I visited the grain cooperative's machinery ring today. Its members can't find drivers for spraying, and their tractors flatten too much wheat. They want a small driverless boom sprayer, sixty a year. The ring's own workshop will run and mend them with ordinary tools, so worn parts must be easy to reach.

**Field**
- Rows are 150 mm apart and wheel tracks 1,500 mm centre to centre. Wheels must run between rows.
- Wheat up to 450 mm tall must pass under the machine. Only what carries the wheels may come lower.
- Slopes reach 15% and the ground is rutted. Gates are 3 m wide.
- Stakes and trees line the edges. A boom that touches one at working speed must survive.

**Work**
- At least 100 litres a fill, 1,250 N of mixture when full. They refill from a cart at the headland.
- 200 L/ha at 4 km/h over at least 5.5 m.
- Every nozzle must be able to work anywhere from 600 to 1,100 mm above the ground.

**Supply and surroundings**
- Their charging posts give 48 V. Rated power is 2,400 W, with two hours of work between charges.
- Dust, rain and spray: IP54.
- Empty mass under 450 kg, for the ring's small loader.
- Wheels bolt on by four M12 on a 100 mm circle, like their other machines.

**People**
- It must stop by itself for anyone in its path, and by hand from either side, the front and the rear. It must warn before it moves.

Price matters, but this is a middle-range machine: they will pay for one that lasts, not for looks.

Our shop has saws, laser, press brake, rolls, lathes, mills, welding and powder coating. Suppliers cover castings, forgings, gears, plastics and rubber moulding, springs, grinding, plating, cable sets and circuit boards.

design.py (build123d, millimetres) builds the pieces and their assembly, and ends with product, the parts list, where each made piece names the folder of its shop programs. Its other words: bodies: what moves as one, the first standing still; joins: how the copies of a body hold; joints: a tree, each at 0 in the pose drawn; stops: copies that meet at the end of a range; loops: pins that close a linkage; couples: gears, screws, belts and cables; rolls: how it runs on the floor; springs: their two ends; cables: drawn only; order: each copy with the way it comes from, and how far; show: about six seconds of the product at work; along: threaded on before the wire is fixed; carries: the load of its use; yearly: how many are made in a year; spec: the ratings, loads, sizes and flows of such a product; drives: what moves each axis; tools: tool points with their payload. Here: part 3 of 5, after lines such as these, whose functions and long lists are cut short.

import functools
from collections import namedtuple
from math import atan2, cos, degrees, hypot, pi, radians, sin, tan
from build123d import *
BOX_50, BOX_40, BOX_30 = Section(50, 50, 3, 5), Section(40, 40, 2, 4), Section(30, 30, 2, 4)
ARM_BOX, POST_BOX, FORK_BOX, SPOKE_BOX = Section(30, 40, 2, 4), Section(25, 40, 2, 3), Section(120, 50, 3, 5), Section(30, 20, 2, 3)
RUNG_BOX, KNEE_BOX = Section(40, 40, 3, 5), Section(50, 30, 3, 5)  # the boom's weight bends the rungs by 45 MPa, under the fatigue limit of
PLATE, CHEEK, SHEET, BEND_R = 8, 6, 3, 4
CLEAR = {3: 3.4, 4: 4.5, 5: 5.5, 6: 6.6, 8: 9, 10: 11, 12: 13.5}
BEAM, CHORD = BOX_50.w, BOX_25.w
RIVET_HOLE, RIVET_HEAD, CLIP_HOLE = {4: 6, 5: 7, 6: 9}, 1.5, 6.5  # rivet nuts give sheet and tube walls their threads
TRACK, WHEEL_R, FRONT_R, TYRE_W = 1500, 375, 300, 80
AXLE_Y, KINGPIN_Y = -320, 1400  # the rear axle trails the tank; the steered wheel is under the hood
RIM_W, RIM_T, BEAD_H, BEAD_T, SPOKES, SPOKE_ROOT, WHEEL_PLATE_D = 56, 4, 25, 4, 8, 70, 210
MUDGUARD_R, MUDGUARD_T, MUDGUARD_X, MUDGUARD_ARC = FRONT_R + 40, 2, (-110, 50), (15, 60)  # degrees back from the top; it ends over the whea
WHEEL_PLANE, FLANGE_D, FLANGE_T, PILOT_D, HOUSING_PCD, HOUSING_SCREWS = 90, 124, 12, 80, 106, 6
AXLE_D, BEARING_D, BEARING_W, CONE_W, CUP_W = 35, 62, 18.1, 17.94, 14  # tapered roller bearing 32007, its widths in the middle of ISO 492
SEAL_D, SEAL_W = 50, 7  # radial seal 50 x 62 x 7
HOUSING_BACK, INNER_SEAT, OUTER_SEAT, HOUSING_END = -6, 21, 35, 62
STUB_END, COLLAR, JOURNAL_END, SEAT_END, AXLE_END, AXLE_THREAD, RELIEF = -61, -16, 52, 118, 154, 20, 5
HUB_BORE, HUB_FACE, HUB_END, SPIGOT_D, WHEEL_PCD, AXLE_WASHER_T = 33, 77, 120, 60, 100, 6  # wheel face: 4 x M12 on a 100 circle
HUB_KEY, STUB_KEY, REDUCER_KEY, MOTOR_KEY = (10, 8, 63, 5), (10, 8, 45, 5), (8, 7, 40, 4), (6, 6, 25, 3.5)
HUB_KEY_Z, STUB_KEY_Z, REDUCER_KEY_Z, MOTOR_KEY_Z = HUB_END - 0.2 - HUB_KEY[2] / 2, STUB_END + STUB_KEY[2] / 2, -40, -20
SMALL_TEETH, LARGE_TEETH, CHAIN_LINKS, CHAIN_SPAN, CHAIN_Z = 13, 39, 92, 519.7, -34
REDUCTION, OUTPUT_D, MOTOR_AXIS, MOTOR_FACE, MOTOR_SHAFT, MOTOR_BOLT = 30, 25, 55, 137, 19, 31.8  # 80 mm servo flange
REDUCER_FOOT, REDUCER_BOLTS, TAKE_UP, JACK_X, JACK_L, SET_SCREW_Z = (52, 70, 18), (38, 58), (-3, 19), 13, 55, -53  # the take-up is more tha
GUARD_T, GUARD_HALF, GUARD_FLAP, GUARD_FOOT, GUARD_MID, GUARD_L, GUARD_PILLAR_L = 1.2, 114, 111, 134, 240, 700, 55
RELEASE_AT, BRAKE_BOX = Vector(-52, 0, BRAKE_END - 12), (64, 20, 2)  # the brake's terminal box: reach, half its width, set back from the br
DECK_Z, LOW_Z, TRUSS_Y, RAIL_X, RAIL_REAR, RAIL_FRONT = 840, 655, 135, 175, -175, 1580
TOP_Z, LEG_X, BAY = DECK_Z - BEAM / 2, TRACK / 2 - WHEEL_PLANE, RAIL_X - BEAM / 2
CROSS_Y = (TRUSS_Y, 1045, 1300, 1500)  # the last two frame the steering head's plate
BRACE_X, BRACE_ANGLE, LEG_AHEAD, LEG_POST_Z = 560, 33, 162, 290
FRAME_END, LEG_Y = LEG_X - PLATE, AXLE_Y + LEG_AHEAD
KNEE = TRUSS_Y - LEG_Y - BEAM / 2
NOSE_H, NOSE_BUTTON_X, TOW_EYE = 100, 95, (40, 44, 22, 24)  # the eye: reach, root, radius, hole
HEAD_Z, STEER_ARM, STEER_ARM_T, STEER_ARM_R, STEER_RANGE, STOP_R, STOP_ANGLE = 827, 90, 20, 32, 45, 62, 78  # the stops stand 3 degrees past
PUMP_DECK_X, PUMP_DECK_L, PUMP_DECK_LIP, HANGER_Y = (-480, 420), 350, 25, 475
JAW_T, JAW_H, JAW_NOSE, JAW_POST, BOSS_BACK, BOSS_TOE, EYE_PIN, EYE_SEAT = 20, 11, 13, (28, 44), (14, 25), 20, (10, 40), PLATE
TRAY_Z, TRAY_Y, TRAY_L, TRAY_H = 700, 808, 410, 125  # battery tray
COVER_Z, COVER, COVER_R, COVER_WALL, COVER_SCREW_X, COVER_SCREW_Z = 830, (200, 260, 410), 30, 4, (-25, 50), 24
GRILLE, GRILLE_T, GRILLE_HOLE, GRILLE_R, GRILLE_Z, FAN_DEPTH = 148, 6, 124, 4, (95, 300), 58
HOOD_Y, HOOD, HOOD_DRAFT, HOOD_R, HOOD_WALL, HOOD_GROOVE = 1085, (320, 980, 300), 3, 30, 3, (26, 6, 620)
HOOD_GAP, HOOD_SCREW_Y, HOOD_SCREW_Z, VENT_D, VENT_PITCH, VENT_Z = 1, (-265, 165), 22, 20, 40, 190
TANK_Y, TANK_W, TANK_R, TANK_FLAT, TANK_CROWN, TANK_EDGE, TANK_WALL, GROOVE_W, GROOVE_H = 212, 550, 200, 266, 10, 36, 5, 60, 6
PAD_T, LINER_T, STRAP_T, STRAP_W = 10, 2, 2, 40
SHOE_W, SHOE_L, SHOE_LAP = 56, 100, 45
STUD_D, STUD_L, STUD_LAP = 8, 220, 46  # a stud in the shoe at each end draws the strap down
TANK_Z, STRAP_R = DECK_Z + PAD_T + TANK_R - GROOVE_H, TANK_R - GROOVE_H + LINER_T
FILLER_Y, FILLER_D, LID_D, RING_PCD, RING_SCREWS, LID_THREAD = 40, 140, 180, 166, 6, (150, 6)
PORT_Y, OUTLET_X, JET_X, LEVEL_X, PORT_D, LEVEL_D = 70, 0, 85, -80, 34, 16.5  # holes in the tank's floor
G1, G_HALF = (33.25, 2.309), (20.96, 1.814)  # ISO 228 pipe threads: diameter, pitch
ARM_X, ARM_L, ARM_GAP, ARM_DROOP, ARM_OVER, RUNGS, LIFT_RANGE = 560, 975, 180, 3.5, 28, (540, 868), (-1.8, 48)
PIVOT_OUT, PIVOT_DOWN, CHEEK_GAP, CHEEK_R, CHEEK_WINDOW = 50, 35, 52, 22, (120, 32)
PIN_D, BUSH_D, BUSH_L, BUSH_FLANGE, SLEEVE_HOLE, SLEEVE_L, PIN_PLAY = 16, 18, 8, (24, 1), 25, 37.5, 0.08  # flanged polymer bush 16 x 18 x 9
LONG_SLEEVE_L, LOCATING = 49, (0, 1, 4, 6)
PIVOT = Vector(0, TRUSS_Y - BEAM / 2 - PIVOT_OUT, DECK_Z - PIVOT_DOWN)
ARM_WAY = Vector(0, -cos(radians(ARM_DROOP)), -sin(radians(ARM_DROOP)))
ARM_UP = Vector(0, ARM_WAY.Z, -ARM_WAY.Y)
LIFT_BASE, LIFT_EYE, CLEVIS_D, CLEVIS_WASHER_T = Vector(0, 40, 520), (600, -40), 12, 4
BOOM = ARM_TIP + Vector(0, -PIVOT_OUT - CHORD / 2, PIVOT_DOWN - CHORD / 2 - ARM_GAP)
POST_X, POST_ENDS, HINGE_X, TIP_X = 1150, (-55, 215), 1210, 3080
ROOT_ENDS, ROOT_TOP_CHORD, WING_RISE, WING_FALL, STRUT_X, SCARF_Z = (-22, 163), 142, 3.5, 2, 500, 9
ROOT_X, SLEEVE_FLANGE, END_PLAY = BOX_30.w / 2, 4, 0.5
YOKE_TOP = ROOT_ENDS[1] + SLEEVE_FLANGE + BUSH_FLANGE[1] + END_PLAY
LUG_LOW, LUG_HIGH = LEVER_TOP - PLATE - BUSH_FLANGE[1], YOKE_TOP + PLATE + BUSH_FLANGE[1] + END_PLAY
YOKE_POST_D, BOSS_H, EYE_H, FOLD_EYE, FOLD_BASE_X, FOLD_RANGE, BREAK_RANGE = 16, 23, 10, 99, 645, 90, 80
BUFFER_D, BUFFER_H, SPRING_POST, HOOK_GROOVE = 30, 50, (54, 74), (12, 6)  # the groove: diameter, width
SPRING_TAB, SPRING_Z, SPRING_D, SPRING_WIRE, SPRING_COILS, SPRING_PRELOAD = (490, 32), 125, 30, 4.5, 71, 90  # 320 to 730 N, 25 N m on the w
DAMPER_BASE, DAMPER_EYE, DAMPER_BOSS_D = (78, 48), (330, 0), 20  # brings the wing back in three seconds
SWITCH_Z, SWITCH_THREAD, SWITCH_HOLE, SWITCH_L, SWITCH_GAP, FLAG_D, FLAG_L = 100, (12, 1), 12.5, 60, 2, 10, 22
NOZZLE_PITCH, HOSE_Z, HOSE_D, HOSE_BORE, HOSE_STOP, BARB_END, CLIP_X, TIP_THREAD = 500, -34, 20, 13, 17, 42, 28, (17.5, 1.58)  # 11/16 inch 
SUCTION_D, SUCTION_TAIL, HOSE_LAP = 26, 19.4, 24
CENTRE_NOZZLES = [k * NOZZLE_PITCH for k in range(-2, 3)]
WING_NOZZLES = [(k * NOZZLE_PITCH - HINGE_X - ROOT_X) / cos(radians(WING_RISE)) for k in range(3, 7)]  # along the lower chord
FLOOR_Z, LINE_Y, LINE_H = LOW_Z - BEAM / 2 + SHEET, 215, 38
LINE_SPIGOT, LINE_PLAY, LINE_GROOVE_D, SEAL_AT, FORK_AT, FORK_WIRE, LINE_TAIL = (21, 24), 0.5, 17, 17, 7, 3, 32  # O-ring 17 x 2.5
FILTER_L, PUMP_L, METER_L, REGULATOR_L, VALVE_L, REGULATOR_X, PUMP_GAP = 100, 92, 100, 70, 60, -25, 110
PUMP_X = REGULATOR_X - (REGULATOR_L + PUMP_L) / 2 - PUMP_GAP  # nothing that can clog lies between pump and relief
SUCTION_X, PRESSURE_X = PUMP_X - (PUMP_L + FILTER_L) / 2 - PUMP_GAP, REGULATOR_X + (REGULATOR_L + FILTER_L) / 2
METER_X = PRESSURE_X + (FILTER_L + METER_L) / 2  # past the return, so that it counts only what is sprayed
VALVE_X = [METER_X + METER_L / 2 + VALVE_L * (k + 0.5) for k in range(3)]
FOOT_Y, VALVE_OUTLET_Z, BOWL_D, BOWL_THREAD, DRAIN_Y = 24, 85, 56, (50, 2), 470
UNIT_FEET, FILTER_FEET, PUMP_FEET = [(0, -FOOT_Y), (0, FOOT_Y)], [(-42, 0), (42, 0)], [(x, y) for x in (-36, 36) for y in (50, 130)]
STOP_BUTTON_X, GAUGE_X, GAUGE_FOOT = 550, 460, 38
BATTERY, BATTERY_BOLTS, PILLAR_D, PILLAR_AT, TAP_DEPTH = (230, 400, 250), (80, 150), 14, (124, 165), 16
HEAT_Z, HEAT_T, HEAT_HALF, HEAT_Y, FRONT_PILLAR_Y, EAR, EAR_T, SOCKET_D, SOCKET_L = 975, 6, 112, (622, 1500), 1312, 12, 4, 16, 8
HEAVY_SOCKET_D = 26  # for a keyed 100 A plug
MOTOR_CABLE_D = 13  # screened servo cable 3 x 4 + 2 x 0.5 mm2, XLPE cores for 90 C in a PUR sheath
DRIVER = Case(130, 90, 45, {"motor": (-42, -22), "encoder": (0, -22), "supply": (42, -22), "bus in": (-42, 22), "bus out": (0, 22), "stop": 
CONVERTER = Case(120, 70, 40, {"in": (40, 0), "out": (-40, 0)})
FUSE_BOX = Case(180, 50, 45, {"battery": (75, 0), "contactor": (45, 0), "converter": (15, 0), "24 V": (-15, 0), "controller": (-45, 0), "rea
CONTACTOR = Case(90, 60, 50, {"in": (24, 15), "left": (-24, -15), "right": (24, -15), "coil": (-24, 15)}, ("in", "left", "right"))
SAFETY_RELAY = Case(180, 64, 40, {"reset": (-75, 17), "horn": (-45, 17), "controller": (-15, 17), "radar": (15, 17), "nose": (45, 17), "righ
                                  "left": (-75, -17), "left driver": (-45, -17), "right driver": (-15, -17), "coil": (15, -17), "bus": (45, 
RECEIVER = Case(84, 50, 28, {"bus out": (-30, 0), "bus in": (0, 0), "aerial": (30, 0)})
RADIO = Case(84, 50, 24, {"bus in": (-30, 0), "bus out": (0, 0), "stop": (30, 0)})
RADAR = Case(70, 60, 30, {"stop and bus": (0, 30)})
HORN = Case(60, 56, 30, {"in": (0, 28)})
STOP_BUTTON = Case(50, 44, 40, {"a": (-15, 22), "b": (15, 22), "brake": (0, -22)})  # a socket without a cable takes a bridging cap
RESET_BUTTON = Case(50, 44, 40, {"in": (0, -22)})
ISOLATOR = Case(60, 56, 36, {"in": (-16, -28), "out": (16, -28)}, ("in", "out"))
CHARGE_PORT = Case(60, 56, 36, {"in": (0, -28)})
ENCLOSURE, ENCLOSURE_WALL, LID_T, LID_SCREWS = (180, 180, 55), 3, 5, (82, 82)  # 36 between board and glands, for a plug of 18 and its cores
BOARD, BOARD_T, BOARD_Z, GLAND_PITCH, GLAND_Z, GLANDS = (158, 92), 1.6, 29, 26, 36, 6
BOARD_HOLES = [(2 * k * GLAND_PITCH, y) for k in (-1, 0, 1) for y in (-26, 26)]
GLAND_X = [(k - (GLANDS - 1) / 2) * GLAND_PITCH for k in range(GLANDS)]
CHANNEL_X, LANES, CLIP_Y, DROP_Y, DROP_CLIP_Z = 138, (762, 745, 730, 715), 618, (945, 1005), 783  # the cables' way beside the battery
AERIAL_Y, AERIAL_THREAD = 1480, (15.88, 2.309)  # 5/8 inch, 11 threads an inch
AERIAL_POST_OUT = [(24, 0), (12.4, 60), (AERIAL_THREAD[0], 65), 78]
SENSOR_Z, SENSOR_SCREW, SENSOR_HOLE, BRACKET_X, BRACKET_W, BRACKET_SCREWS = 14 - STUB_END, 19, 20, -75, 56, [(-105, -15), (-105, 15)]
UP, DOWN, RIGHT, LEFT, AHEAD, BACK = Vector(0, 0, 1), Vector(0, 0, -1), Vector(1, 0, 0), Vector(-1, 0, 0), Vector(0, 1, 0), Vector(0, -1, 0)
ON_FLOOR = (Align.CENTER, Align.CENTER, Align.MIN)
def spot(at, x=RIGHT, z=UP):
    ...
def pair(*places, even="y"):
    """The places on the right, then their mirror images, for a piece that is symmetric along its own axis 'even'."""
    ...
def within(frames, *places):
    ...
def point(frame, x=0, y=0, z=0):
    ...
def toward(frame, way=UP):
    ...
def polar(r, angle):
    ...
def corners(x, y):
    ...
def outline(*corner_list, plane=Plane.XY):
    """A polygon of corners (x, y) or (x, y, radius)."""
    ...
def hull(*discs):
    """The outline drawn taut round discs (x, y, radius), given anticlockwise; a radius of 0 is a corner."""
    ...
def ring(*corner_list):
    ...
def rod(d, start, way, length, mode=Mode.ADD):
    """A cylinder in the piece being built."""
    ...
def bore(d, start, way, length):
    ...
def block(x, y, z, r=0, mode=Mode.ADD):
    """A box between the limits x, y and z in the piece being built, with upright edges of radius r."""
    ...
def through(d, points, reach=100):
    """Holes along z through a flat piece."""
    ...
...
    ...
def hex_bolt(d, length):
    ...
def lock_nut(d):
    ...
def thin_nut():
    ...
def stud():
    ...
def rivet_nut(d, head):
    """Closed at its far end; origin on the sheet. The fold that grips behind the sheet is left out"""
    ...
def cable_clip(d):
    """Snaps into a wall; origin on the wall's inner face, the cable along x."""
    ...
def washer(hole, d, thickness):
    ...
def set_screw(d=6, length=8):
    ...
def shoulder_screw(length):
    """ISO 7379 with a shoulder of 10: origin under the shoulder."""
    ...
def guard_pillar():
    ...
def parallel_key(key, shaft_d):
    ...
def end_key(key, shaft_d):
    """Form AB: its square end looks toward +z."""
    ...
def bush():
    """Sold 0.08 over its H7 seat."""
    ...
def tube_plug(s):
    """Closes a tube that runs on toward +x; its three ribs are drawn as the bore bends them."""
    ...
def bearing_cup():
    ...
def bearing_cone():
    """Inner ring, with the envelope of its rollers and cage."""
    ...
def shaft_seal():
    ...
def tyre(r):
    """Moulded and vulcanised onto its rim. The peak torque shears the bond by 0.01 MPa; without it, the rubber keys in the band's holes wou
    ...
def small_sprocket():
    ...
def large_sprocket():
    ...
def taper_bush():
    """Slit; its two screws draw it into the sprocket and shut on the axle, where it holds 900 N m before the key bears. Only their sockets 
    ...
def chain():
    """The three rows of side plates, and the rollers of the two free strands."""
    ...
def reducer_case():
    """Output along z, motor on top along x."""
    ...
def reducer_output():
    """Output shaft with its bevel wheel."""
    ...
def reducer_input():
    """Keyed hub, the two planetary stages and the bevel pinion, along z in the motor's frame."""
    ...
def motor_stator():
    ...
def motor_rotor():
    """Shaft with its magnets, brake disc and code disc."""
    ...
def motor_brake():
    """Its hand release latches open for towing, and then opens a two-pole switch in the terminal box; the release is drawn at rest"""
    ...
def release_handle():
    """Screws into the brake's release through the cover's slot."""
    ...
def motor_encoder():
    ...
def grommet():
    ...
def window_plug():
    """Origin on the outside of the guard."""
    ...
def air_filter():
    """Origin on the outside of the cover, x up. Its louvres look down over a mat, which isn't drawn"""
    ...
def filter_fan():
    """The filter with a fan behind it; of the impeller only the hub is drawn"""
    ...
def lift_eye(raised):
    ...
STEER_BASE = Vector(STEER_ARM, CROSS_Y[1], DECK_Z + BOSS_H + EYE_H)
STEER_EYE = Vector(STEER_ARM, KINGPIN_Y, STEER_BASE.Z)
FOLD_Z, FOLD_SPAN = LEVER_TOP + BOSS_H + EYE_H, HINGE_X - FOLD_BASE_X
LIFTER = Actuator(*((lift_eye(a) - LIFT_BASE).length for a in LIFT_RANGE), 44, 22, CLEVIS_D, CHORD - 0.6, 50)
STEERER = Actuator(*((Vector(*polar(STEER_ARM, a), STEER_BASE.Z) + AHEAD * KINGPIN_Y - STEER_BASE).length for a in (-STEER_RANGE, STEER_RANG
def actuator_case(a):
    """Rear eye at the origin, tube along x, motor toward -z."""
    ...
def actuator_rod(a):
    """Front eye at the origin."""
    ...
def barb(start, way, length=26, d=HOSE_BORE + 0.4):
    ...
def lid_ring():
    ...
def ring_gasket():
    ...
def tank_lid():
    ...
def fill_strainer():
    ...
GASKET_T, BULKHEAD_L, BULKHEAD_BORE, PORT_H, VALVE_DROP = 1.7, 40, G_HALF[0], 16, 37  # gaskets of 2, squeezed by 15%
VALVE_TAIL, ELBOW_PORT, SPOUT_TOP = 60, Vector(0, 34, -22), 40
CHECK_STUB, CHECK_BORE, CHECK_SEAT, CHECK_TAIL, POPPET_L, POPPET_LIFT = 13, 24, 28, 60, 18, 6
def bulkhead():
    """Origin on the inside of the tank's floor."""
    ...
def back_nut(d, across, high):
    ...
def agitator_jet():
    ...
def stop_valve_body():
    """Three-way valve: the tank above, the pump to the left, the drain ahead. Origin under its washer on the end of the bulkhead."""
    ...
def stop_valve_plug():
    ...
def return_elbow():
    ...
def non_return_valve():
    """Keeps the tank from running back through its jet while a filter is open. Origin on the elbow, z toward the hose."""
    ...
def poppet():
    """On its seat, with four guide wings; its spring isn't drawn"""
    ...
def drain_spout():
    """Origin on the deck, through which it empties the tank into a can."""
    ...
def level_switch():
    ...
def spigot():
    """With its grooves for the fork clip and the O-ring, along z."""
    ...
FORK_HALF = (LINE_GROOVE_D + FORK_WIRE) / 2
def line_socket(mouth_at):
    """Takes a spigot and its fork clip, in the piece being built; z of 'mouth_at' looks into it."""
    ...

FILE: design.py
def on_line(x):
    return spot((x, 0, LINE_H), UP, RIGHT)


def line_piece(length, tails=()):
    """The run of a unit in the pump line, with a spigot on the right unless a hose tail stands there; origin on the deck."""
    rod(34, (-length / 2, 0, LINE_H), RIGHT, length - LINE_PLAY * (RIGHT not in tails))
    if RIGHT not in tails:
        revolve(on_line(length / 2) * spigot(), Axis((0, 0, LINE_H), RIGHT))
    for way in tails:
        barb(way * length / 2 + UP * LINE_H, way, LINE_TAIL, SUCTION_TAIL)


def line_bores(length, tails=(), feet=UNIT_FEET):
    bore(13, (-length, 0, LINE_H), RIGHT, 2 * length)
    if LEFT not in tails:
        line_socket(on_line(-length / 2))
    for x, y in feet:
        bore(6, (x, y, 0), UP, 14)


def line_foot():
    block((-18, 18), (-FOOT_Y - 9, FOOT_Y + 9), (0, 16), 5)
    block((-18, 18), (-14, 14), (16, LINE_H))


def fork_clip():
    """Origin on the mouth of its socket, in the frame of on_line; its legs spring into the spigot's groove."""
    half = FORK_HALF - 0.04
    with BuildPart() as part:
        with BuildLine() as wire:
            FilletPolyline((-half, -19, FORK_AT), (-half, 27, FORK_AT), (half, 27, FORK_AT), (half, -19, FORK_AT), radius=6)
        with BuildSketch(Plane(wire.line @ 0, z_dir=wire.line % 0)):
            Circle(FORK_WIRE / 2)
        sweep()
    return part.part


def line_seal():
    with BuildPart() as part:
        Torus((LINE_GROOVE_D + 2.5) / 2, 1.25)
    return part.part


BOWL_SEAT = 18


def filter_head(tails):
    with BuildPart() as part:
        line_piece(FILTER_L, tails)
        revolve(ring((0, 4), (30, 4), (30, 62, 6), (0, 62)), Axis.Z)
        for x, y in FILTER_FEET:
            block((x - 7.5, x + 7.5), (-12, 12), (0, 24), 3)
        bore(BOWL_THREAD[0], (0, 0, 4), UP, BOWL_SEAT - 4)
        bore(40, (0, 0, 4), UP, 50)
        line_bores(FILTER_L, tails, FILTER_FEET)
    return part.part


def filter_bowl():
    """Hangs under the deck; its screen and seal aren't drawn"""
    r, neck = BOWL_D / 2, BOWL_THREAD[0] / 2
    with BuildPart() as part:
        revolve(ring((0, -76), (r - 3, -76, 10), (r, 4), (neck, 4), (neck, BOWL_SEAT - 1), (20, BOWL_SEAT - 1), (20, -71, 6), (0, -71)), Axis.Z)
    return part.part


PUMP_SOCKET = Vector(0, 150, 102)

def pump():
    with BuildPart() as part:
        line_piece(PUMP_L, (LEFT, RIGHT))
        extrude(outline(*[(x, z, 18) for x, z in ((-46, 8), (46, 8), (46, 100), (-46, 100))], plane=Plane.XZ.offset(32)), 66, dir=AHEAD)
        rod(80, (0, 34, 54), AHEAD, 140)
        block((-46, 46), (38, 142), (8, 24), 8)
        for x, y in PUMP_FEET:  # rubber feet
            rod(18, (x, y, 0), UP, 8)
        rod(SOCKET_D, PUMP_SOCKET, DOWN, 14)
        bore(56, (0, -20, 52), AHEAD, 40)
        line_bores(PUMP_L, (LEFT, RIGHT), PUMP_FEET)
    return part.part


METER_SOCKET = Vector(0, 32, LINE_H + 32)


def flow_meter():
    with BuildPart() as part:
        line_piece(METER_L)
        line_foot()
        block((-28, 28), (-24, 24), (LINE_H - 20, LINE_H + 44), 6)
        rod(14, METER_SOCKET, BACK, 10)
        line_bores(METER_L)
    return part.part


RETURN_BARB, GAUGE_PORT = Vector(0, 50, 72), Vector(0, -32, 72)


def regulator():
    with BuildPart() as part:
        line_piece(REGULATOR_L, (LEFT,))
        line_foot()
        revolve(ring((0, 20), (24, 20), (24, 90), (14, 100), (14, 108), (22, 108), (22, 128, 5), (0, 128)), Axis.Z)
        barb(RETURN_BARB, BACK, 30)
        rod(10, GAUGE_PORT, AHEAD, 12)
        bore(14, (0, 0, LINE_H), UP, 42)
        bore(9, RETURN_BARB, BACK, 50)
        bore(3, GAUGE_PORT, AHEAD, 32)
        line_bores(REGULATOR_L, (LEFT,))
    return part.part


VALVE_BARB, VALVE_SOCKET = Vector(0, -48, VALVE_OUTLET_Z), Vector(0, 44, 121)


def section_valve():
    with BuildPart() as part:
        line_piece(VALVE_L)
        line_foot()
        block((-19, 19), (-22, 22), (18, 102), 6)
        block((-28, 28), (-30, 36), (102, 140), 6)  # motor housing
        rod(14, (0, 0, 140), UP, 10)
        block((-22, 22), (-2, 2), (143, 152), 1)  # handle that shows the ball's position
        barb(VALVE_BARB, AHEAD, 30)
        rod(14, VALVE_SOCKET, BACK, 10)
        bore(14, (0, 0, LINE_H), UP, VALVE_OUTLET_Z - LINE_H + 6)
        bore(9, VALVE_BARB, AHEAD, 48)
        line_bores(VALVE_L)
    return part.part


def pressure_sensor():
    """Closes the manifold; along z."""
    with BuildPart() as part:
        rod(34, (0, 0, 0), UP, 30)
        rod(22, (0, 0, 30), UP, 20)
        line_socket(Location())
    return part.part


GAUGE_STEM = Vector(0, 20, 14)


def pressure_gauge():
    with BuildPart() as part:
        block((-GAUGE_FOOT - 7, GAUGE_FOOT + 7), (-15, 15), (0, EAR_T), 5)
        extrude(hexagon(22, EAR_T), 28, dir=UP)
        rod(63, (0, -16, 60), AHEAD, 30)
        bore(57, (0, -16, 60), AHEAD, 2)
        rod(10, GAUGE_STEM, BACK, 12)
        through(CLEAR[4], [(-GAUGE_FOOT, 0), (GAUGE_FOOT, 0)], EAR_T)
    return part.part


# ================================================================ Bought: electrics
def socket(case, name):
    """Mouth and direction of a keyed socket; one on the edge of the case's top stands on that side."""
    x, y = case.sockets[name]
    side = int(2 * y / case.width)
    return (Vector(x, y + side * SOCKET_L, case.height / 2), AHEAD * side) if side else (Vector(x, y, case.height + SOCKET_L), UP)


def cased_unit(case, fins=False):
    half, side = case.length / 2, case.width / 2
    with BuildPart() as part:
        block((-half - EAR, half + EAR), (-side + 4, side - 4), (0, EAR_T), 4)
        block((-half, half), (-side, side), (0, case.height), 3)
        for y in [k * y for k in (-1, 1) for y in range(16, int(side) - 4, 8)] if fins else ():
            block((-half, half), (y - 2, y + 2), (case.height - 10, case.height), mode=Mode.SUBTRACT)
        for name in case.sockets:
            mouth, way = socket(case, name)
            rod(HEAVY_SOCKET_D if name in case.heavy else SOCKET_D, mouth, -way, SOCKET_L)
        through(CLEAR[4], ears(case), EAR_T)
    return part.part


STEM_D, BUTTON_TRAVEL = 20, 4


def stem():
    rod(STEM_D, (0, 0, 0), DOWN, 10)
    rod(STEM_D + 6, (0, 0, -10), UP, 2.95)


def switch_case(case, travel=0):
    with BuildPart() as part:
        add(cased_unit(case))
        bore(STEM_D + 0.1, (0, 0, case.height), DOWN, 7)
        bore(STEM_D + 6.1, (0, 0, case.height - 7), DOWN, 3.1 + travel)
    return part.part


def mushroom():
    with BuildPart() as part:
        stem()
        revolve(ring((0, 0), (STEM_D / 2, 0), (STEM_D / 2, BUTTON_TRAVEL), (14, BUTTON_TRAVEL), (14, 12), (20, 14), (20, 24, 5), (0, 27)), Axis.Z)
    return part.part


def reset_button():
    with BuildPart() as part:
        stem()
        revolve(ring((0, 0), (STEM_D / 2, 0), (STEM_D / 2, BUTTON_TRAVEL), (12, BUTTON_TRAVEL), (12, 9, 2), (0, 9)), Axis.Z)
    return part.part


def horn():
    """Sounds through the slots round its flashing lens."""
    with BuildPart() as part:
        add(cased_unit(HORN))
        revolve(ring((0, HORN.height), (20, HORN.height), (18, HORN.height + 26, 12), (0, HORN.height + 26)), Axis.Z)
        for x in (-25, 25):
            block((x - 1.5, x + 1.5), (-20, 20), (HORN.height - 3, HORN.height), mode=Mode.SUBTRACT)
    return part.part


SWITCH_REACH = HINGE_X - ROOT_X - FLAG_L - SWITCH_GAP - POST_X + CHORD / 2


def wing_switch():
    """Origin under its rear nut, which is drawn as part of it; it looks toward -z"""
    with BuildPart() as part:
        rod(SWITCH_THREAD[0], (0, 0, -SWITCH_REACH), UP, SWITCH_L)
        extrude(hexagon(17, 0), 4, dir=UP)
    return part.part


def isolator_knob():
    with BuildPart() as part:
        stem()
        rod(40, (0, 0, 0), UP, 6)
        block((-22, 22), (-5, 5), (6, 22), 4)
    return part.part


def charge_port():
    with BuildPart() as part:
        add(cased_unit(CHARGE_PORT))
        rod(44, (0, 0, CHARGE_PORT.height), UP, 14)  # screw cap
    return part.part


def vent_plug():
    """Origin on the outside of the hood; its louvres look down over a fine mesh, which isn't drawn"""
    r = VENT_D / 2
    with BuildPart() as part:
        revolve(ring((0, 5), (r + 3, 5), (r + 4, 0), (r - 0.1, 0), (r - 0.1, -HOOD_WALL - 0.1), (r + 0.5, -HOOD_WALL - 0.1), (r - 0.6, -9), (r - 1.3, -9), (r - 1.3, 3), (0, 3)), Axis.Z)
        for across in (((-1.5, 1.5), (-VENT_D, VENT_D)), ((-VENT_D, VENT_D), (-1.5, 1.5))):  # four barbed tongues
            block(*across, (-9, 0), mode=Mode.SUBTRACT)
        for x in (-5, 0, 5):
            block((x - 0.4, x + 0.4), (-5, 5), (3, 5), mode=Mode.SUBTRACT)
    return part.part


BATTERY_SOCKET, CHARGE_LEAD = (Vector(x, BATTERY[1] / 2 + SOCKET_L, z) for x, z in ((-60, 200), (-90, 45)))


def battery():
    with BuildPart() as part:
        Box(*BATTERY, align=ON_FLOOR)
        fillet(part.edges().filter_by(Axis.Z), 8)
        rod(HEAVY_SOCKET_D, BATTERY_SOCKET, BACK, SOCKET_L)
        rod(20, CHARGE_LEAD, BACK, SOCKET_L)
        for y in (-120, 120):  # handles, folded flat
            block((-60, 60), (y - 30, y + 30), (BATTERY[2], BATTERY[2] + 10), 14)
            block((-50, 50), (y - 20, y + 20), (BATTERY[2], BATTERY[2] + 10), 6, Mode.SUBTRACT)
        for x, y in corners(*BATTERY_BOLTS):
            bore(8, (x, y, 0), UP, TAP_DEPTH)
    return part.part


def gland_places(sides):
    return [spot((x, k * ENCLOSURE[1] / 2, GLAND_Z), RIGHT, AHEAD * k) for k in sides for x in GLAND_X]


def enclosure(sides):
    x, y, z = ENCLOSURE[0] / 2, ENCLOSURE[1] / 2, ENCLOSURE[2]
    wall = ENCLOSURE_WALL
    with BuildPart() as part:
        block((-x - EAR, x + EAR), (-y + 8, y - 8), (0, EAR_T), 4)
        block((-x, x), (-y, y), (0, z), 6)
        block((wall - x, x - wall), (wall - y, y - wall), (wall, z), 3, Mode.SUBTRACT)
        for at in corners(*LID_SCREWS):
            rod(13, (*at, 1), UP, z - 1)
            bore(4, (*at, z), DOWN, 12)
        for at in BOARD_HOLES:
            rod(7, (*at, 1), UP, BOARD_Z - 1)
            bore(3, (*at, BOARD_Z), DOWN, 6.5)
        for at in gland_places(sides):
            bore(16.2, at.position, toward(at, DOWN), wall)
        through(CLEAR[4], ENCLOSURE_EARS, EAR_T)
    return part.part


def enclosure_lid():
    x, y = ENCLOSURE[0] / 2, ENCLOSURE[1] / 2
    with BuildPart() as part:
        block((-x, x), (-y, y), (0, LID_T), 6)
        chamfer(part.edges().group_by(Axis.Z)[-1], 1.5)
        through(CLEAR[4], corners(*LID_SCREWS))
    return part.part


def gland():
    with BuildPart() as part:
        extrude(hexagon(19, 0), 3.5, dir=UP)
        revolve(ring((0, -8), (8, -8), (8, 5.5), (10.6, 5.5), (10.6, 20), (7.6, 25), (0, 25)), Axis.Z)
        through(10, [(0, 0)])
    return part.part


AERIAL_SOCKET = Vector(-30, 0, 0)


def aerial():
    with BuildPart() as part:
        revolve(ring((AERIAL_THREAD[0] / 2, 0), (18, 0), (18, 10), (60, 14), (60, 26, 6), (30, 46, 40), (0, 48), (0, 20), (AERIAL_THREAD[0] / 2, 20)), Axis.Z)
        rod(12, AERIAL_SOCKET, UP, 14)
    return part.part


def angle_sensor():
    """Hangs under its bracket, over the magnet on the kingpin."""
    with BuildPart() as part:
        extrude(hull((0, -SENSOR_SCREW, 7), (0, SENSOR_SCREW, 7)), 10, dir=DOWN)
        rod(28, (0, 0, 0), DOWN, 17)
        rod(14, (0, 0, 0), UP, 14)
        for k in (-1, 1):
            bore(4, (0, k * SENSOR_SCREW, 0), DOWN, 10)
    return part.part


def magnet():
    """Magnetised across its diameter."""
    with BuildPart() as part:
        rod(10, (0, 0, 0), UP, 3)
    return part.part


# ================================================================ Places; of each pair the right one comes first
def along(start, way, up=UP):
    """The place of a tube that starts here and runs that way."""
    return spot(start, way, up)


def heads(points, z, way=UP):
    """Screws whose heads bear at z and look that way."""
    return [spot((x, y, z), RIGHT, way) for x, y in points]


def on_key(key, shaft_d, z):
    """A set screw whose tip bears on a key."""
    return spot((shaft_d / 2 + key[1] - key[3] + 8, 0, z), UP, RIGHT)


REAR_HUBS = pair(spot((LEG_X, AXLE_Y, WHEEL_R), UP, RIGHT))
FRONT_HUB, HEAD = spot((-WHEEL_PLANE, KINGPIN_Y, FRONT_R), UP, RIGHT), spot((0, KINGPIN_Y, HEAD_Z), LEFT, DOWN)
WHEELS = [*REAR_HUBS, FRONT_HUB]
SPOKE_PLACES = [Rot(0, 0, 360 * k / SPOKES) * Pos(SPOKE_ROOT, 0, HUB_FACE + PLATE + SPOKE_BOX.h / 2) for k in range(SPOKES)]
BEAD_PLACES = [Pos(0, 0, WHEEL_PLANE + z) for z in BEAD_Z]
LEG_TOP = Vector(FRAME_END - BEAM / 2, LEG_Y, DECK_Z + BEAM)
NOSE = spot((0, RAIL_FRONT + CHEEK, DECK_Z - NOSE_H / 2), RIGHT, AHEAD)
FRAME_PLUGS = pair(along((RAIL_X, RAIL_REAR, TOP_Z), AHEAD), along(LEG_TOP, DOWN, RIGHT))
END_CAPS = pair(*(spot((FRAME_END, TRUSS_Y, z), UP, RIGHT) for z in (TOP_Z, LOW_Z)), spot((LEG_TOP.X, TRUSS_Y + BEAM / 2, DECK_Z + BEAM / 2), UP, AHEAD))
HUBS = [*WHEELS, HEAD]
KEYED_STUBS = [*REAR_HUBS, HEAD]
REDUCERS = within(REAR_HUBS, Pos(CHAIN_SPAN))
MOTORS = [spot(point(at, MOTOR_FACE, 0, MOTOR_AXIS), AHEAD, UP) for at in REDUCERS]
BRAKES = pair(Pos(MOTORS[0].position))  # their releases look inboard
GUARDS = pair(spot((FRAME_END, AXLE_Y, WHEEL_R + GUARD_MID), UP, LEFT), even="x")
COVERS = pair(spot((TRACK / 2, AXLE_Y, COVER_Z)))
FANS, OUTLETS = (within(COVERS, spot((COVER[0] / 2, 0, z), UP, RIGHT)) for z in GRILLE_Z)
TANK, HOOD_AT, TRAY = Pos(0, TANK_Y, TANK_Z), Pos(0, HOOD_Y, DECK_Z + HOOD_GAP), Pos(0, TRAY_Y, TRAY_Z)
COVER_FIXINGS = within(COVERS, *(spot((x, k * COVER[1] / 2, COVER_SCREW_Z), RIGHT, AHEAD * k) for k in (1, -1) for x in COVER_SCREW_X)) + within([HOOD_AT], *HOOD_HOLES)
COVER_NUTS = [at * Pos(0, 0, -wall - RIVET_HEAD) for at, wall in zip(COVER_FIXINGS, [COVER_WALL] * 8 + [HOOD_WALL] * 4)]
JACKS = pair(Pos(LEG_X + JACK_X, AXLE_Y, COVER_Z - PLATE))
STUDS = [(RAIL_X, RAIL_REAR + y) for y in RAIL_HOLES]
FILLER = TANK * Pos(0, FILLER_Y, TANK_R + GASKET_T)
OUTLET, JET, LEVEL = (TANK * Pos(x, PORT_Y, TANK_WALL - TANK_R) for x, _ in TANK_PORTS)
BULKHEAD_ENDS = within([OUTLET, JET], Pos(0, 0, -BULKHEAD_L - GASKET_T))
(STOP_VALVE, ELBOW), SPOUT = BULKHEAD_ENDS, Pos(0, DRAIN_Y, FLOOR_Z)
NON_RETURN = ELBOW * spot(ELBOW_PORT, RIGHT, AHEAD)
LINE = lambda x: Pos(x, LINE_Y, FLOOR_Z)
PLUG_INS = [LINE(x) * on_line(length / 2) for x, length in ((REGULATOR_X, REGULATOR_L), (PRESSURE_X, FILTER_L), (METER_X, METER_L), *((x, VALVE_L) for x in VALVE_X))]
SENSOR_END = PLUG_INS[-1]
PUMP_HOSES = [LINE(PUMP_X + x - PUMP_HOSE_L / 2) * Pos(0, 0, LINE_H) for x in (-(PUMP_L + PUMP_GAP) / 2, (PUMP_L + PUMP_GAP) / 2)]
ISOLATOR_PLACE, CHARGE_PLACE, RESET_PLACE = (TRAY * spot((k * BAY, *at), AHEAD * k, RIGHT * k) for k, at, _ in TRAY_UNITS)
HORN_PLACE = NOSE * Pos(-NOSE_BUTTON_X)
BUTTON_SIDES = ("right", "left", "rear", "nose")  # the last two are pressed from outside the machine's path
BUTTONS = [*(Pos(k * STOP_BUTTON_X, TRUSS_Y, DECK_Z) for k in (1, -1)), spot(BOOM + Vector(0, -CHORD / 2, ARM_GAP), RIGHT, BACK), NOSE * Pos(NOSE_BUTTON_X)]
GAUGE = Pos(GAUGE_X, TRUSS_Y, DECK_Z)
BOXES = [CONTROLLER, JUNCTION]
ENTRIES = within([CONTROLLER], *gland_places([1])) + within([JUNCTION], *gland_places([1, -1]))
GAUGE_HOLES = [(-GAUGE_FOOT, 0), (GAUGE_FOOT, 0)]
UNIT_SEATS = [*within(BUTTONS[:2], *heads(ears(STOP_BUTTON), 0)), *within([GAUGE], *heads(GAUGE_HOLES, 0)), *heads(JUNCTION_HOLES, FLOOR_Z),
              *within([ISOLATOR_PLACE, CHARGE_PLACE], *heads(ears(ISOLATOR), 0)), *within(BUTTONS[2:3], *heads(ears(STOP_BUTTON), 0)), *within([RESET_PLACE], *heads(ears(RESET_BUTTON), 0))]
clip_place = lambda side, y, z: spot((side * (BAY - SHEET), y, z), AHEAD if y == CLIP_Y else UP, LEFT * side)
BRACKET = Pos(0, KINGPIN_Y, HEAD_Z + PLATE)
AERIAL = Pos(0, AERIAL_Y, HEAT_TOP + AERIAL_POST_OUT[-2][1] - 2)

LADDER = spot(PIVOT, ARM_WAY, ARM_UP)  # x back along the arms, y to the right
ARM_STARTS = [PIVOT + Vector(k * ARM_X, 0, -drop) for drop in (0, ARM_GAP) for k in (1, -1)]
ARMS = [along(at - ARM_WAY * ARM_OVER, ARM_WAY, ARM_UP) for at in ARM_STARTS]
PIVOTS = [spot(at + ARM_WAY * reach, UP, LEFT if at.X > 0 else RIGHT) for at in ARM_STARTS for reach in (0, ARM_L)]  # z inward
FLOATING = [k for k in range(len(PIVOTS)) if k not in LOCATING]
LIFT_TOP = lift_eye(0)
CLEVISES = [spot(at, UP, RIGHT) for at in (LIFT_BASE, LIFT_TOP)]
CHEEK_X = [k * ARM_X + j * (CHEEK_GAP + CHEEK) / 2 for k in (1, -1) for j in (1, -1)]
LUG_X = [k * (CHORD + PLATE) / 2 for k in (1, -1)]

HINGES = [Pos(BOOM + RIGHT * k * HINGE_X) for k in (1, -1)]
on_boom = lambda *places, even="y": pair(*within([Pos(BOOM)], *places), even=even)
on_wings = lambda *places, even="y": pair(*within(HINGES[:1], *places), even=even)
slope = lambda start, angle, way=1: along(start, (way * cos(radians(angle)), 0, sin(radians(angle))), (-way * sin(radians(angle)), 0, cos(radians(angle))))
WING_LINE = slope((ROOT_X, 0, 0), WING_RISE)
NOZZLES = [Pos(BOOM + RIGHT * x) for x in CENTRE_NOZZLES] + on_wings(*(WING_LINE * Pos(s) for s in WING_NOZZLES), even="x")
STRINGS = [range(4, -1, -1), range(5, 9), range(9, 13)]  # nozzles of the centre, right and left section, from the fed end
FLOW_WAY = [-1, 1, -1]
hose_from = lambda n, way: NOZZLES[n] * spot((way * HOSE_STOP, 0, HOSE_Z), RIGHT * way)
CLIPS = [at for string, way in zip(STRINGS, FLOW_WAY) for at in [NOZZLES[n] * Pos(k * way * CLIP_X, 0, HOSE_Z) for n in string for k in (-1, 1)][1:]]
TAILS = [*(NOZZLES[string[0]] * spot((-way * BARB_END, 0, HOSE_Z), LEFT * way) for string, way in zip(STRINGS, FLOW_WAY)),  # the barbs of the long hoses, x outward
         *(LINE(x) * spot(VALVE_BARB, BACK) for x in VALVE_X), LINE(REGULATOR_X) * spot(RETURN_BARB, AHEAD), ELBOW * spot(ELBOW_PORT + AHEAD * CHECK_TAIL, AHEAD)]
SUCTION_TAILS = [STOP_VALVE * spot((-VALVE_TAIL, 0, -VALVE_DROP), LEFT), LINE(SUCTION_X) * spot((-FILTER_L / 2 - LINE_TAIL, 0, LINE_H), LEFT),
                 STOP_VALVE * spot((0, VALVE_TAIL, -VALVE_DROP), AHEAD), SPOUT * spot((0, 0, SPOUT_TOP), UP, RIGHT)]
SPRING_ENDS = [[point(hinge, k * x, y, SPRING_Z) for x, y in (SPRING_POST, SPRING_TAB)] for hinge, k in zip(HINGES, (1, -1))]
FOLD_ENDS = [[BOOM + Vector(k * x, FOLD_EYE, FOLD_Z) for x in (FOLD_BASE_X, HINGE_X + FOLD_EYE)] for k in (1, -1)]
FOLD_LUGS = [Pos(base + DOWN * (EYE_H + PLATE)) for base, _ in FOLD_ENDS]  # their undersides
WING_SWITCHES = on_boom(spot((POST_X - CHORD / 2, 0, SWITCH_Z), UP, LEFT))
DAMPER_ENDS = [[point(hinge, k * x, y, YOKE_TOP + PLATE + EYE_H) for x, y in (DAMPER_BASE, DAMPER_EYE)] for hinge, k in zip(HINGES, (1, -1))]


def eyes(base, eye, pin_axis):
    """Places of an actuator's case and rod."""
    return [spot(at, eye - base, pin_axis) for at in (base, eye)]


STEERER_AT, LIFTER_AT, FOLDERS_AT = eyes(STEER_BASE, STEER_EYE, UP), eyes(LIFT_BASE, LIFT_TOP, RIGHT), [eyes(*ends, DOWN) for ends in FOLD_ENDS]  # the fold motors point up, out of the wheat
DAMPERS_AT = [eyes(*ends, UP) for ends in DAMPER_ENDS]


def placed(piece, *places):
    return [place * piece for place in places]


if __name__ == "__main__":
    assembly = Compound(children=[
        # Frame
        *placed(make_rail(), *pair(along((RAIL_X, RAIL_REAR, TOP_Z), AHEAD))),  # Rail
        *placed(make_cross_member(), *(Pos(-BAY, y, TOP_Z) for y in CROSS_Y)),  # Cross member
        *placed(make_outrigger(), *pair(Pos(BAY + BEAM, TRUSS_Y, TOP_Z))),  # Outrigger
        Pos(-FRAME_END, TRUSS_Y, LOW_Z) * make_axle_beam(),  # Axle beam-1
        *placed(make_upright(), *pair(*(along((x, TRUSS_Y, LOW_Z + BEAM / 2), UP, RIGHT) for x in (RAIL_X, ARM_X)))),  # Upright
        *placed(make_hanger(), *pair(along((RAIL_X, HANGER_Y, FLOOR_Z), UP, RIGHT))),  # Hanger
        *placed(make_leg_post(), *pair(along(LEG_TOP, DOWN, RIGHT))),  # Leg post
        *placed(make_trailing_arm(), *pair(along(LEG_TOP + Vector(0, BEAM / 2, -BEAM / 2), AHEAD))),  # Trailing arm
        *placed(make_knee_brace(), *pair(along((LEG_TOP.X, LEG_Y + BEAM / 2, LOW_Z - BEAM / 2 - KNEE), AHEAD + UP, BACK + UP))),  # Knee brace
        *placed(make_brace(), *pair(Pos(BRACE_X, TRUSS_Y + BEAM / 2, TOP_Z) * Rot(0, 0, BRACE_ANGLE) * along((0, 0, 0), AHEAD, LEFT))),  # Brace
        *placed(make_end_cap(), *within(END_CAPS, Pos(0, 0, SHEET / 2))),  # End cap
        *placed(make_leg_plate(), *pair(REAR_HUBS[0] * Pos(0, 0, -PLATE / 2) * Rot(180, 0, 0), even="z")),  # Leg plate
        Pos(0, KINGPIN_Y, HEAD_Z + PLATE / 2) * make_head_plate(),  # Head plate-1
        NOSE * Pos(0, 0, -CHEEK / 2) * make_nose_plate(),  # Nose plate-1
        *placed(make_tow_eye(), *pair(spot((RAIL_X, RAIL_FRONT + CHEEK + TOW_EYE[0], TOP_Z), AHEAD, RIGHT))),  # Tow eye
        *placed(make_cheek(), *(spot((x, PIVOT.Y + PIVOT_OUT, PIVOT.Z), BACK, LEFT) for x in CHEEK_X)),  # Frame cheek
        *placed(make_anchor_lug(), *(spot(LIFT_BASE + RIGHT * x, AHEAD, RIGHT) for x in LUG_X)),  # Anchor lug
        spot((STEER_BASE.X, STEER_BASE.Y, DECK_Z), AHEAD) * make_boss(),  # Steering boss-1
        *placed(make_steering_stop(), *(BRACKET * Pos(*polar(STOP_R, k * STOP_ANGLE)) for k in (1, -1))),  # Steering stop
        Pos(0, FRONT_PILLAR_Y, DECK_Z) * make_front_pillar(),  # Front pillar-1
        Pos(0, PUMP_DECK_Y, FLOOR_Z - SHEET) * make_pump_deck(),  # Pump deck-1
        TRAY * make_battery_tray(),  # Battery tray-1
        *placed(make_cover_shelf(), *COVERS),  # Cover shelf
        *placed(make_jack_lug(), *within(JACKS, Pos(0, 0, PLATE / 2))),  # Jack lug
        *placed(make_hood_tab(), *pair(*(HOOD_AT * spot(at - HOOD_OUT * (SHEET / 2 + RIVET_HEAD), HOOD_UP, HOOD_OUT) for at in HOOD_FEET))),  # Hood tab
        *placed(rivet_nut(6, RIVET_HEAD), *COVER_NUTS),  # Cover nut
        *placed(rivet_nut(4, 0), *UNIT_SEATS, *heads([(x - GAUGE_X, TRUSS_Y) for x, _ in GAUGE_HOLES], DECK_Z)),  # Rivet nut
        *placed(cable_clip(MOTOR_CABLE_D), *(clip_place(*at) for at in MOTOR_CLIPS)),  # Motor cable clip
        *placed(cable_clip(11), *(clip_place(*at) for at in LARGE_CLIPS)),  # Large cable clip
        *placed(cable_clip(6), *(clip_place(*at) for at in SMALL_CLIPS)),  # Small cable clip
        *placed(tube_plug(BOX_50), *FRAME_PLUGS),  # Frame plug
        # Hub units: right, left, front, steering head
        *placed(make_bearing_housing(), *HUBS),  # Bearing housing
        *placed(bearing_cup(), *within(HUBS, Pos(0, 0, INNER_SEAT) * Rot(180, 0, 0), Pos(0, 0, OUTER_SEAT))),  # Bearing cup
        *placed(bearing_cone(), *within(HUBS, Pos(0, 0, INNER_SEAT) * Rot(180, 0, 0), Pos(0, 0, OUTER_SEAT))),  # Bearing cone
        *placed(make_bearing_spacer(), *HUBS),  # Bearing spacer
        *placed(shaft_seal(), *within(HUBS, Pos(0, 0, HOUSING_BACK + SEAL_W) * Rot(180, 0, 0), Pos(0, 0, HOUSING_END - SEAL_W))),  # Shaft seal
        *placed(cap_screw(8, 20), *within(HUBS, *heads(HOUSING_HOLES, FLANGE_T))),  # Housing screw
        *placed(make_axle(), *KEYED_STUBS),  # Axle

        FRONT_HUB * make_front_axle(),  # Front axle-1
        *placed(end_key(HUB_KEY, HUB_BORE), *within(HUBS, Pos(0, 0, HUB_KEY_Z))),  # Axle key
        *placed(end_key(STUB_KEY, AXLE_D), *within(KEYED_STUBS, Pos(0, 0, STUB_KEY_Z) * Rot(180, 0, 0))),  # Stub key
        *placed(make_hub(), *HUBS),  # Hub
        *placed(washer(21, 50, AXLE_WASHER_T), *within(HUBS, Pos(0, 0, HUB_END))),  # Axle washer
        *placed(lock_nut(AXLE_THREAD), *within(HUBS, Pos(0, 0, HUB_END + AXLE_WASHER_T))),  # Axle nut
        *placed(hex_bolt(12, 20), *within(HUBS, *heads(WHEEL_HOLES, HUB_FACE + PLATE))),  # Hub bolt
        # Wheels
        *placed(make_wheel_plate(), *within(WHEELS, Pos(0, 0, HUB_FACE + PLATE / 2))),  # Wheel plate
        *placed(make_spoke(), *within(REAR_HUBS, *SPOKE_PLACES)),  # Spoke
        *placed(make_rim(), *within(REAR_HUBS, Pos(0, 0, WHEEL_PLANE))),  # Rim
        *placed(make_rim_bead(), *within(REAR_HUBS, *BEAD_PLACES)),  # Rim bead
        *placed(tyre(WHEEL_R), *(spot(point(at, z=WHEEL_PLANE), UP, RIGHT) for at in REAR_HUBS)),  # Tyre
        *placed(make_front_spoke(), *within([FRONT_HUB], *SPOKE_PLACES)),  # Front spoke
        FRONT_HUB * Pos(0, 0, WHEEL_PLANE) * make_front_rim(),  # Front rim-1
        *placed(make_front_bead(), *within([FRONT_HUB], *BEAD_PLACES)),  # Front bead
        FRONT_HUB * Pos(0, 0, WHEEL_PLANE) * tyre(FRONT_R),  # Front tyre-1
        # Wheel drives
        *placed(reducer_case(), *REDUCERS),  # Reducer case
        *placed(reducer_output(), *REDUCERS),  # Reducer output
        *placed(reducer_input(), *MOTORS),  # Reducer input
        *placed(motor_stator(), *MOTORS),  # Motor stator
        *placed(motor_rotor(), *MOTORS),  # Motor rotor
        *placed(motor_brake(), *BRAKES),  # Motor brake
        *placed(release_handle(), *within(BRAKES, spot(RELEASE_AT, UP, LEFT))),  # Release handle
        *placed(motor_encoder(), *MOTORS),  # Motor encoder
        *placed(parallel_key(MOTOR_KEY, MOTOR_SHAFT), *within(MOTORS, Pos(0, 0, MOTOR_KEY_Z))),  # Motor key
        *placed(cap_screw(6, 20), *within(MOTORS, *heads(corners(MOTOR_BOLT, MOTOR_BOLT), 10))),  # Motor screw
        *placed(make_nut_bar(), *within(REDUCERS, *(Pos(0, k * REDUCER_BOLTS[1], -1.5 * PLATE) for k in (-1, 1)))),  # Nut bar
        *placed(washer(8.4, 16, 1.6), *within(REDUCERS, *heads(REDUCER_HOLES, REDUCER_FOOT[2]))),  # Reducer washer
        *placed(hex_bolt(8, 35), *within(REDUCERS, *heads(REDUCER_HOLES, REDUCER_FOOT[2] + 1.6))),  # Reducer bolt
        *placed(hex_bolt(8, JACK_L), *within(JACKS, *heads([(0, 0)], WHEEL_R + CHAIN_SPAN - REDUCER_FOOT[0] - JACK_L - COVER_Z + PLATE, DOWN))),  # Jack bolt
        *placed(thin_nut(), *within([*JACKS, *(Pos(base + DOWN * (EYE_H + PLATE)) for base, _ in DAMPER_ENDS)], Rot(180, 0, 0))),  # Jam nut
        *placed(parallel_key(REDUCER_KEY, OUTPUT_D), *within(REDUCERS, Pos(0, 0, REDUCER_KEY_Z))),  # Reducer key
        *placed(small_sprocket(), *REDUCERS),  # Small sprocket
        *placed(large_sprocket(), *REAR_HUBS),  # Large sprocket
        *placed(taper_bush(), *REAR_HUBS),  # Taper bush
        *placed(set_screw(), *within(REDUCERS, on_key(REDUCER_KEY, OUTPUT_D, SET_SCREW_Z)), HEAD * on_key(STUB_KEY, AXLE_D, COLLAR - STEER_ARM_T / 2)),  # Set screw
        *placed(chain(), *REAR_HUBS),  # Chain
        *placed(make_guard_wall(), *GUARDS),  # Guard wall
        *placed(guard_pillar(), *within(GUARDS, *heads(GUARD_FRONT, GUARD_T))),  # Guard pillar
        *placed(make_chain_guard(), *GUARDS),  # Chain guard
        *placed(window_plug(), *within(GUARDS, spot(WINDOW_AT, RIGHT, BACK))),  # Window plug
        *placed(button_screw(5, 10), *within(GUARDS, *heads(GUARD_REAR, GUARD_T), *heads(GUARD_FRONT, GUARD_TOP + GUARD_T / 2))),  # Guard screw
        *placed(grommet(), *(Pos(point(at, SHELF_HOLE[0]) + AHEAD * SHELF_HOLE[1]) for at in COVERS)),  # Grommet
        *placed(make_drive_cover(), *COVERS),  # Drive cover
        *placed(filter_fan(), *FANS),  # Filter fan
        *placed(air_filter(), *OUTLETS),  # Outlet filter
        # Fork and steering
        Pos(0, KINGPIN_Y, CROWN_Z + PLATE / 2) * make_crown_plate(),  # Crown plate-1
        along((FORK_X, KINGPIN_Y, CROWN_Z), DOWN, RIGHT) * make_fork_leg(),  # Fork leg-1
        FRONT_HUB * Pos(0, 0, -PLATE / 2) * make_fork_plate(),  # Fork plate-1
        *placed(make_fork_gusset(), *(spot((0, KINGPIN_Y + k * (FORK_BOX.w + CHEEK) / 2, CROWN_Z), RIGHT, BACK) for k in (1, -1))),  # Fork gusset
        FRONT_HUB * Pos(0, 0, -PLATE - 6) * make_mudguard_stay(),  # Mudguard stay-1
        FRONT_HUB * Pos(0, 0, WHEEL_PLANE) * Rot(0, 0, MUDGUARD_ARC[0]) * make_mudguard(),  # Mudguard-1
        HEAD * Pos(0, 0, COLLAR - STEER_ARM_T / 2) * make_steering_arm(),  # Steering arm-1
        Pos(STEER_EYE + DOWN * EYE_H) * make_jaw(),  # Steering jaw-1
        STEERER_AT[0] * actuator_case(STEERER),  # Steering actuator-1
        STEERER_AT[1] * actuator_rod(STEERER),  # Steering rod-1
        *placed(shoulder_screw(EYE_PIN[1]), *(Pos(at + DOWN * (EYE_H + EYE_SEAT)) for at in (STEER_BASE, STEER_EYE, *FOLD_ENDS[0], *FOLD_ENDS[1]))),  # Shoulder screw
        Pos(0, KINGPIN_Y, HEAD_Z - STUB_END) * magnet(),  # Magnet-1
        BRACKET * make_sensor_bracket(),  # Sensor bracket-1
        BRACKET * Pos(0, 0, SENSOR_Z) * angle_sensor(),  # Angle sensor-1
        *placed(cap_screw(4, 10), *within([BRACKET], *heads([(0, -SENSOR_SCREW), (0, SENSOR_SCREW)], SENSOR_Z + SHEET))),  # Sensor screw
        *placed(cap_screw(6, 12), *within([BRACKET], *heads(BRACKET_SCREWS, SHEET))),  # Bracket screw
        # Under the hood
        TRAY * Pos(0, 0, SHEET) * battery(),  # Battery-1
        *placed(hex_bolt(8, 16), *within([TRAY], *heads(corners(*BATTERY_BOLTS), 0, DOWN))),  # Battery bolt
        *placed(make_pillar(), *(Pos(x, y, TRAY_Z + SHEET) for x, y in PILLARS)),  # Pillar
        Pos(0, 0, HEAT_Z + HEAT_T / 2) * make_heat_plate(),  # Heat plate-1
        *placed(cap_screw(6, 16), *heads(PILLARS, TRAY_Z, DOWN), *heads([*PILLARS, (0, FRONT_PILLAR_Y)], HEAT_TOP), *heads([(0, AERIAL_Y)], HEAT_Z, DOWN)),  # Pillar screw
        *placed(cased_unit(DRIVER), *DRIVERS),  # Wheel driver
        CONTACTOR_AT * cased_unit(CONTACTOR),  # Contactor-1
        CONVERTER_AT * cased_unit(CONVERTER, fins=True),  # Converter-1
        FUSE_BOX_AT * cased_unit(FUSE_BOX),  # Fuse box-1
        SAFETY_RELAY_AT * cased_unit(SAFETY_RELAY),  # Safety relay-1
        RECEIVER_AT * cased_unit(RECEIVER),  # Satellite receiver-1
        RADIO_AT * cased_unit(RADIO),  # Radio-1
        Pos(0, AERIAL_Y, HEAT_TOP) * make_aerial_post(),  # Aerial post-1
        AERIAL * aerial(),  # Aerial-1
        *placed(cap_screw(4, 10), *heads(HEAT_HOLES, HEAT_TOP + EAR_T), *within([NOSE], *heads(NOSE_HOLES, EAR_T))),  # Unit screw
        CONTROLLER * enclosure([1]),  # Controller box-1
        JUNCTION * enclosure([1, -1]),  # Junction box-1
        CONTROLLER * Pos(0, 0, BOARD_Z) * make_controller_board(),  # Controller board-1
        JUNCTION * Pos(0, 0, BOARD_Z) * make_valve_board(),  # Valve board-1
        *placed(cap_screw(3, 6), *within(BOXES, *heads(BOARD_HOLES, BOARD_Z + BOARD_T))),  # Board screw
        *placed(gland(), *ENTRIES),  # Gland
        *placed(back_nut(16, 19, 3), *within(ENTRIES, Pos(0, 0, -ENCLOSURE_WALL) * Rot(0, 0, 30))),  # Gland nut
        *placed(enclosure_lid(), *within(BOXES, Pos(0, 0, ENCLOSURE[2]))),  # Box lid
        *placed(cap_screw(4, 12), *within(BOXES, *heads(corners(*LID_SCREWS), ENCLOSURE[2] + LID_T))),  # Lid screw
        ISOLATOR_PLACE * switch_case(ISOLATOR),  # Isolator-1
        ISOLATOR_PLACE * Pos(0, 0, ISOLATOR.height) * isolator_knob(),  # Isolator knob-1
        CHARGE_PLACE * charge_port(),  # Charging socket-1
        RESET_PLACE * switch_case(RESET_BUTTON, BUTTON_TRAVEL),  # Reset station-1
        RESET_PLACE * Pos(0, 0, RESET_BUTTON.height) * reset_button(),  # Reset button-1
        NOSE * cased_unit(RADAR),  # Radar-1
        HORN_PLACE * horn(),  # Horn-1
        *placed(switch_case(STOP_BUTTON, BUTTON_TRAVEL), *BUTTONS),  # Stop station
        *placed(mushroom(), *within(BUTTONS, Pos(0, 0, STOP_BUTTON.height))),  # Stop button
        *placed(cap_screw(4, 16), *within(UNIT_SEATS, Pos(0, 0, EAR_T))),  # Frame screw
        HOOD_AT * make_hood(),  # Hood-1
        *placed(vent_plug(), *within([HOOD_AT], *VENTS)),  # Vent plug
        *placed(washer(6.4, 18, 1.6), *COVER_FIXINGS),  # Cover washer
        *placed(button_screw(6, 25), *within(COVER_FIXINGS, Pos(0, 0, 1.6))),  # Cover screw
        # Tank and pump line
        *placed(make_tank_pad(), *pair(Pos(RAIL_X, TANK_Y, DECK_Z + PAD_T / 2))),  # Tank pad
        TANK * make_tank(),  # Tank-1
        *placed(make_strap_liner(), *pair(TANK * Pos(RAIL_X))),  # Strap liner
        *placed(make_tank_strap(), *pair(TANK * Pos(RAIL_X))),  # Tank strap
        *placed(make_strap_shoe(), *pair(*(spot((x, y, TANK_Z), DOWN, AHEAD) for x, y in STUDS))),  # Strap shoe
        *placed(stud(), *pair(*heads(STUDS, TANK_Z - SHOE_L + STUD_LAP))),  # Strap stud
        *placed(make_strap_plate(), *pair(*heads(STUDS, DECK_Z - BEAM - CHEEK / 2))),  # Strap plate
        *placed(lock_nut(STUD_D), *pair(*heads(STUDS, DECK_Z - BEAM - CHEEK, DOWN))),  # Strap nut
        FILLER * Pos(0, 0, -GASKET_T) * ring_gasket(),  # Ring gasket-1
        FILLER * lid_ring(),  # Lid ring-1
        *placed(cap_screw(4, 20), *within([TANK], *heads(RING_HOLES, TANK_R + GASKET_T + 5))),  # Ring screw
        *placed(washer(4.3, 12, 1), *within([TANK], *heads(RING_HOLES, TANK_R - TANK_WALL, DOWN))),  # Ring washer
        *placed(lock_nut(4), *within([TANK], *heads(RING_HOLES, TANK_R - TANK_WALL - 1, DOWN))),  # Ring nut
        FILLER * fill_strainer(),  # Fill strainer-1
        FILLER * tank_lid(),  # Tank lid-1
        *placed(bulkhead(), OUTLET, JET),  # Bulkhead
        *placed(washer(G1[0] + 0.5, 55, 2), OUTLET, JET),  # Bulkhead gasket
        *placed(back_nut(G1[0], 46, 14), *within([OUTLET, JET], Pos(0, 0, -TANK_WALL)), SPOUT * Pos(0, 0, -SHEET)),  # Bulkhead nut
        *placed(washer(BULKHEAD_BORE, G1[0] - 1, 2), *BULKHEAD_ENDS),  # Union washer
        SPOUT * drain_spout(),  # Drain spout-1
        JET * agitator_jet(),  # Agitator jet-1
        ELBOW * return_elbow(),  # Return elbow-1
        NON_RETURN * non_return_valve(),  # Non-return valve-1
        NON_RETURN * poppet(),  # Poppet-1
        STOP_VALVE * stop_valve_body(),  # Stop valve-1
        STOP_VALVE * stop_valve_plug(),  # Stop valve plug-1
        LEVEL * level_switch(),  # Level switch-1
        LEVEL * Pos(0, 0, -TANK_WALL) * back_nut(16, 24, 8),  # Level nut-1
        LINE(SUCTION_X) * filter_head((LEFT, RIGHT)),  # Suction filter-1
        *placed(make_pump_hose(), *PUMP_HOSES),  # Pump hose
        LINE(PUMP_X) * pump(),  # Pump-1
        LINE(PRESSURE_X) * filter_head(()),  # Pressure filter-1
        LINE(SUCTION_X) * filter_bowl(),  # Suction bowl-1
        LINE(PRESSURE_X) * filter_bowl(),  # Pressure bowl-1
        LINE(METER_X) * flow_meter(),  # Flow meter-1
        LINE(REGULATOR_X) * regulator(),  # Regulator-1
        *placed(section_valve(), *map(LINE, VALVE_X)),  # Section valve
        SENSOR_END * pressure_sensor(),  # Pressure sensor-1
        *placed(line_seal(), *within(PLUG_INS, Pos(0, 0, SEAL_AT))),  # Line seal
        *placed(fork_clip(), *PLUG_INS),  # Fork clip
        *placed(cap_screw(6, 16), *heads(LINE_FEET, FLOOR_Z - SHEET, DOWN)),  # Line screw
        GAUGE * pressure_gauge(),  # Gauge-1
        # Lift: the two upper arms, then the two lower links
        *placed(make_lift_arm(), *ARMS),  # Lift arm
        *placed(make_rung(), *(LADDER * along((x, -RUNG.length / 2, 0), AHEAD) for x in RUNGS)),  # Rung
        LADDER * Pos(RUNGS[0] + RUNG_BOX.w / 2) * make_ladder_strut(),  # Ladder strut-1
        *placed(make_ladder_lug(), *(spot(LIFT_TOP + RIGHT * x, ARM_WAY, LEFT) for x in LUG_X)),  # Ladder lug
        *placed(make_pivot_sleeve(), *(PIVOTS[k] for k in FLOATING)),  # Pivot sleeve
        *placed(make_locating_sleeve(), *(PIVOTS[k] for k in LOCATING)),  # Locating sleeve
        *placed(tube_plug(ARM_BOX), *within(ARMS, Location(), along((LIFT_ARM.length, 0, 0), LEFT))),  # Arm plug
        *placed(bush(), *(at * Rot(turn, 0, 0) * Pos(0, 0, (LONG_SLEEVE_L if k in LOCATING else SLEEVE_L) / 2) for k, at in enumerate(PIVOTS) for turn in (0, 180))),  # Pivot bush
        *placed(make_pivot_pin(), *within(PIVOTS, Pos(0, 0, PIVOT_GRIP / 2))),  # Pivot pin
        *placed(washer(13, 24, 2.5), *within(PIVOTS, *heads([(0, 0)], -PIVOT_GRIP / 2, DOWN)), *within(HINGES, *heads([(0, 0)], LUG_LOW - PLATE, DOWN))),  # Pin washer
        *placed(lock_nut(12), *within(PIVOTS, *heads([(0, 0)], -PIVOT_GRIP / 2 - 2.5, DOWN)), *within(HINGES, *heads([(0, 0)], LUG_LOW - PLATE - 2.5, DOWN))),  # Pin nut
        LIFTER_AT[0] * actuator_case(LIFTER),  # Lift actuator-1
        LIFTER_AT[1] * actuator_rod(LIFTER),  # Lift rod-1
        *placed(make_clevis_pin(), *within(CLEVISES, Pos(0, 0, CLEVIS_GRIP / 2))),  # Clevis pin
        *placed(washer(8.4, 21, CLEVIS_WASHER_T), *within(CLEVISES, *heads([(0, 0)], -CLEVIS_GRIP / 2, DOWN))),  # Clevis washer
        *placed(lock_nut(8), *within(CLEVISES, *heads([(0, 0)], -CLEVIS_GRIP / 2 - CLEVIS_WASHER_T, DOWN))),  # Clevis nut
        # Centre section
        Pos(BOOM) * Pos(-LOWER_CHORD.length / 2) * make_lower_chord(),  # Lower chord-1
        Pos(BOOM) * Pos(-UPPER_CHORD.length / 2, 0, ARM_GAP) * make_upper_chord(),  # Upper chord-1
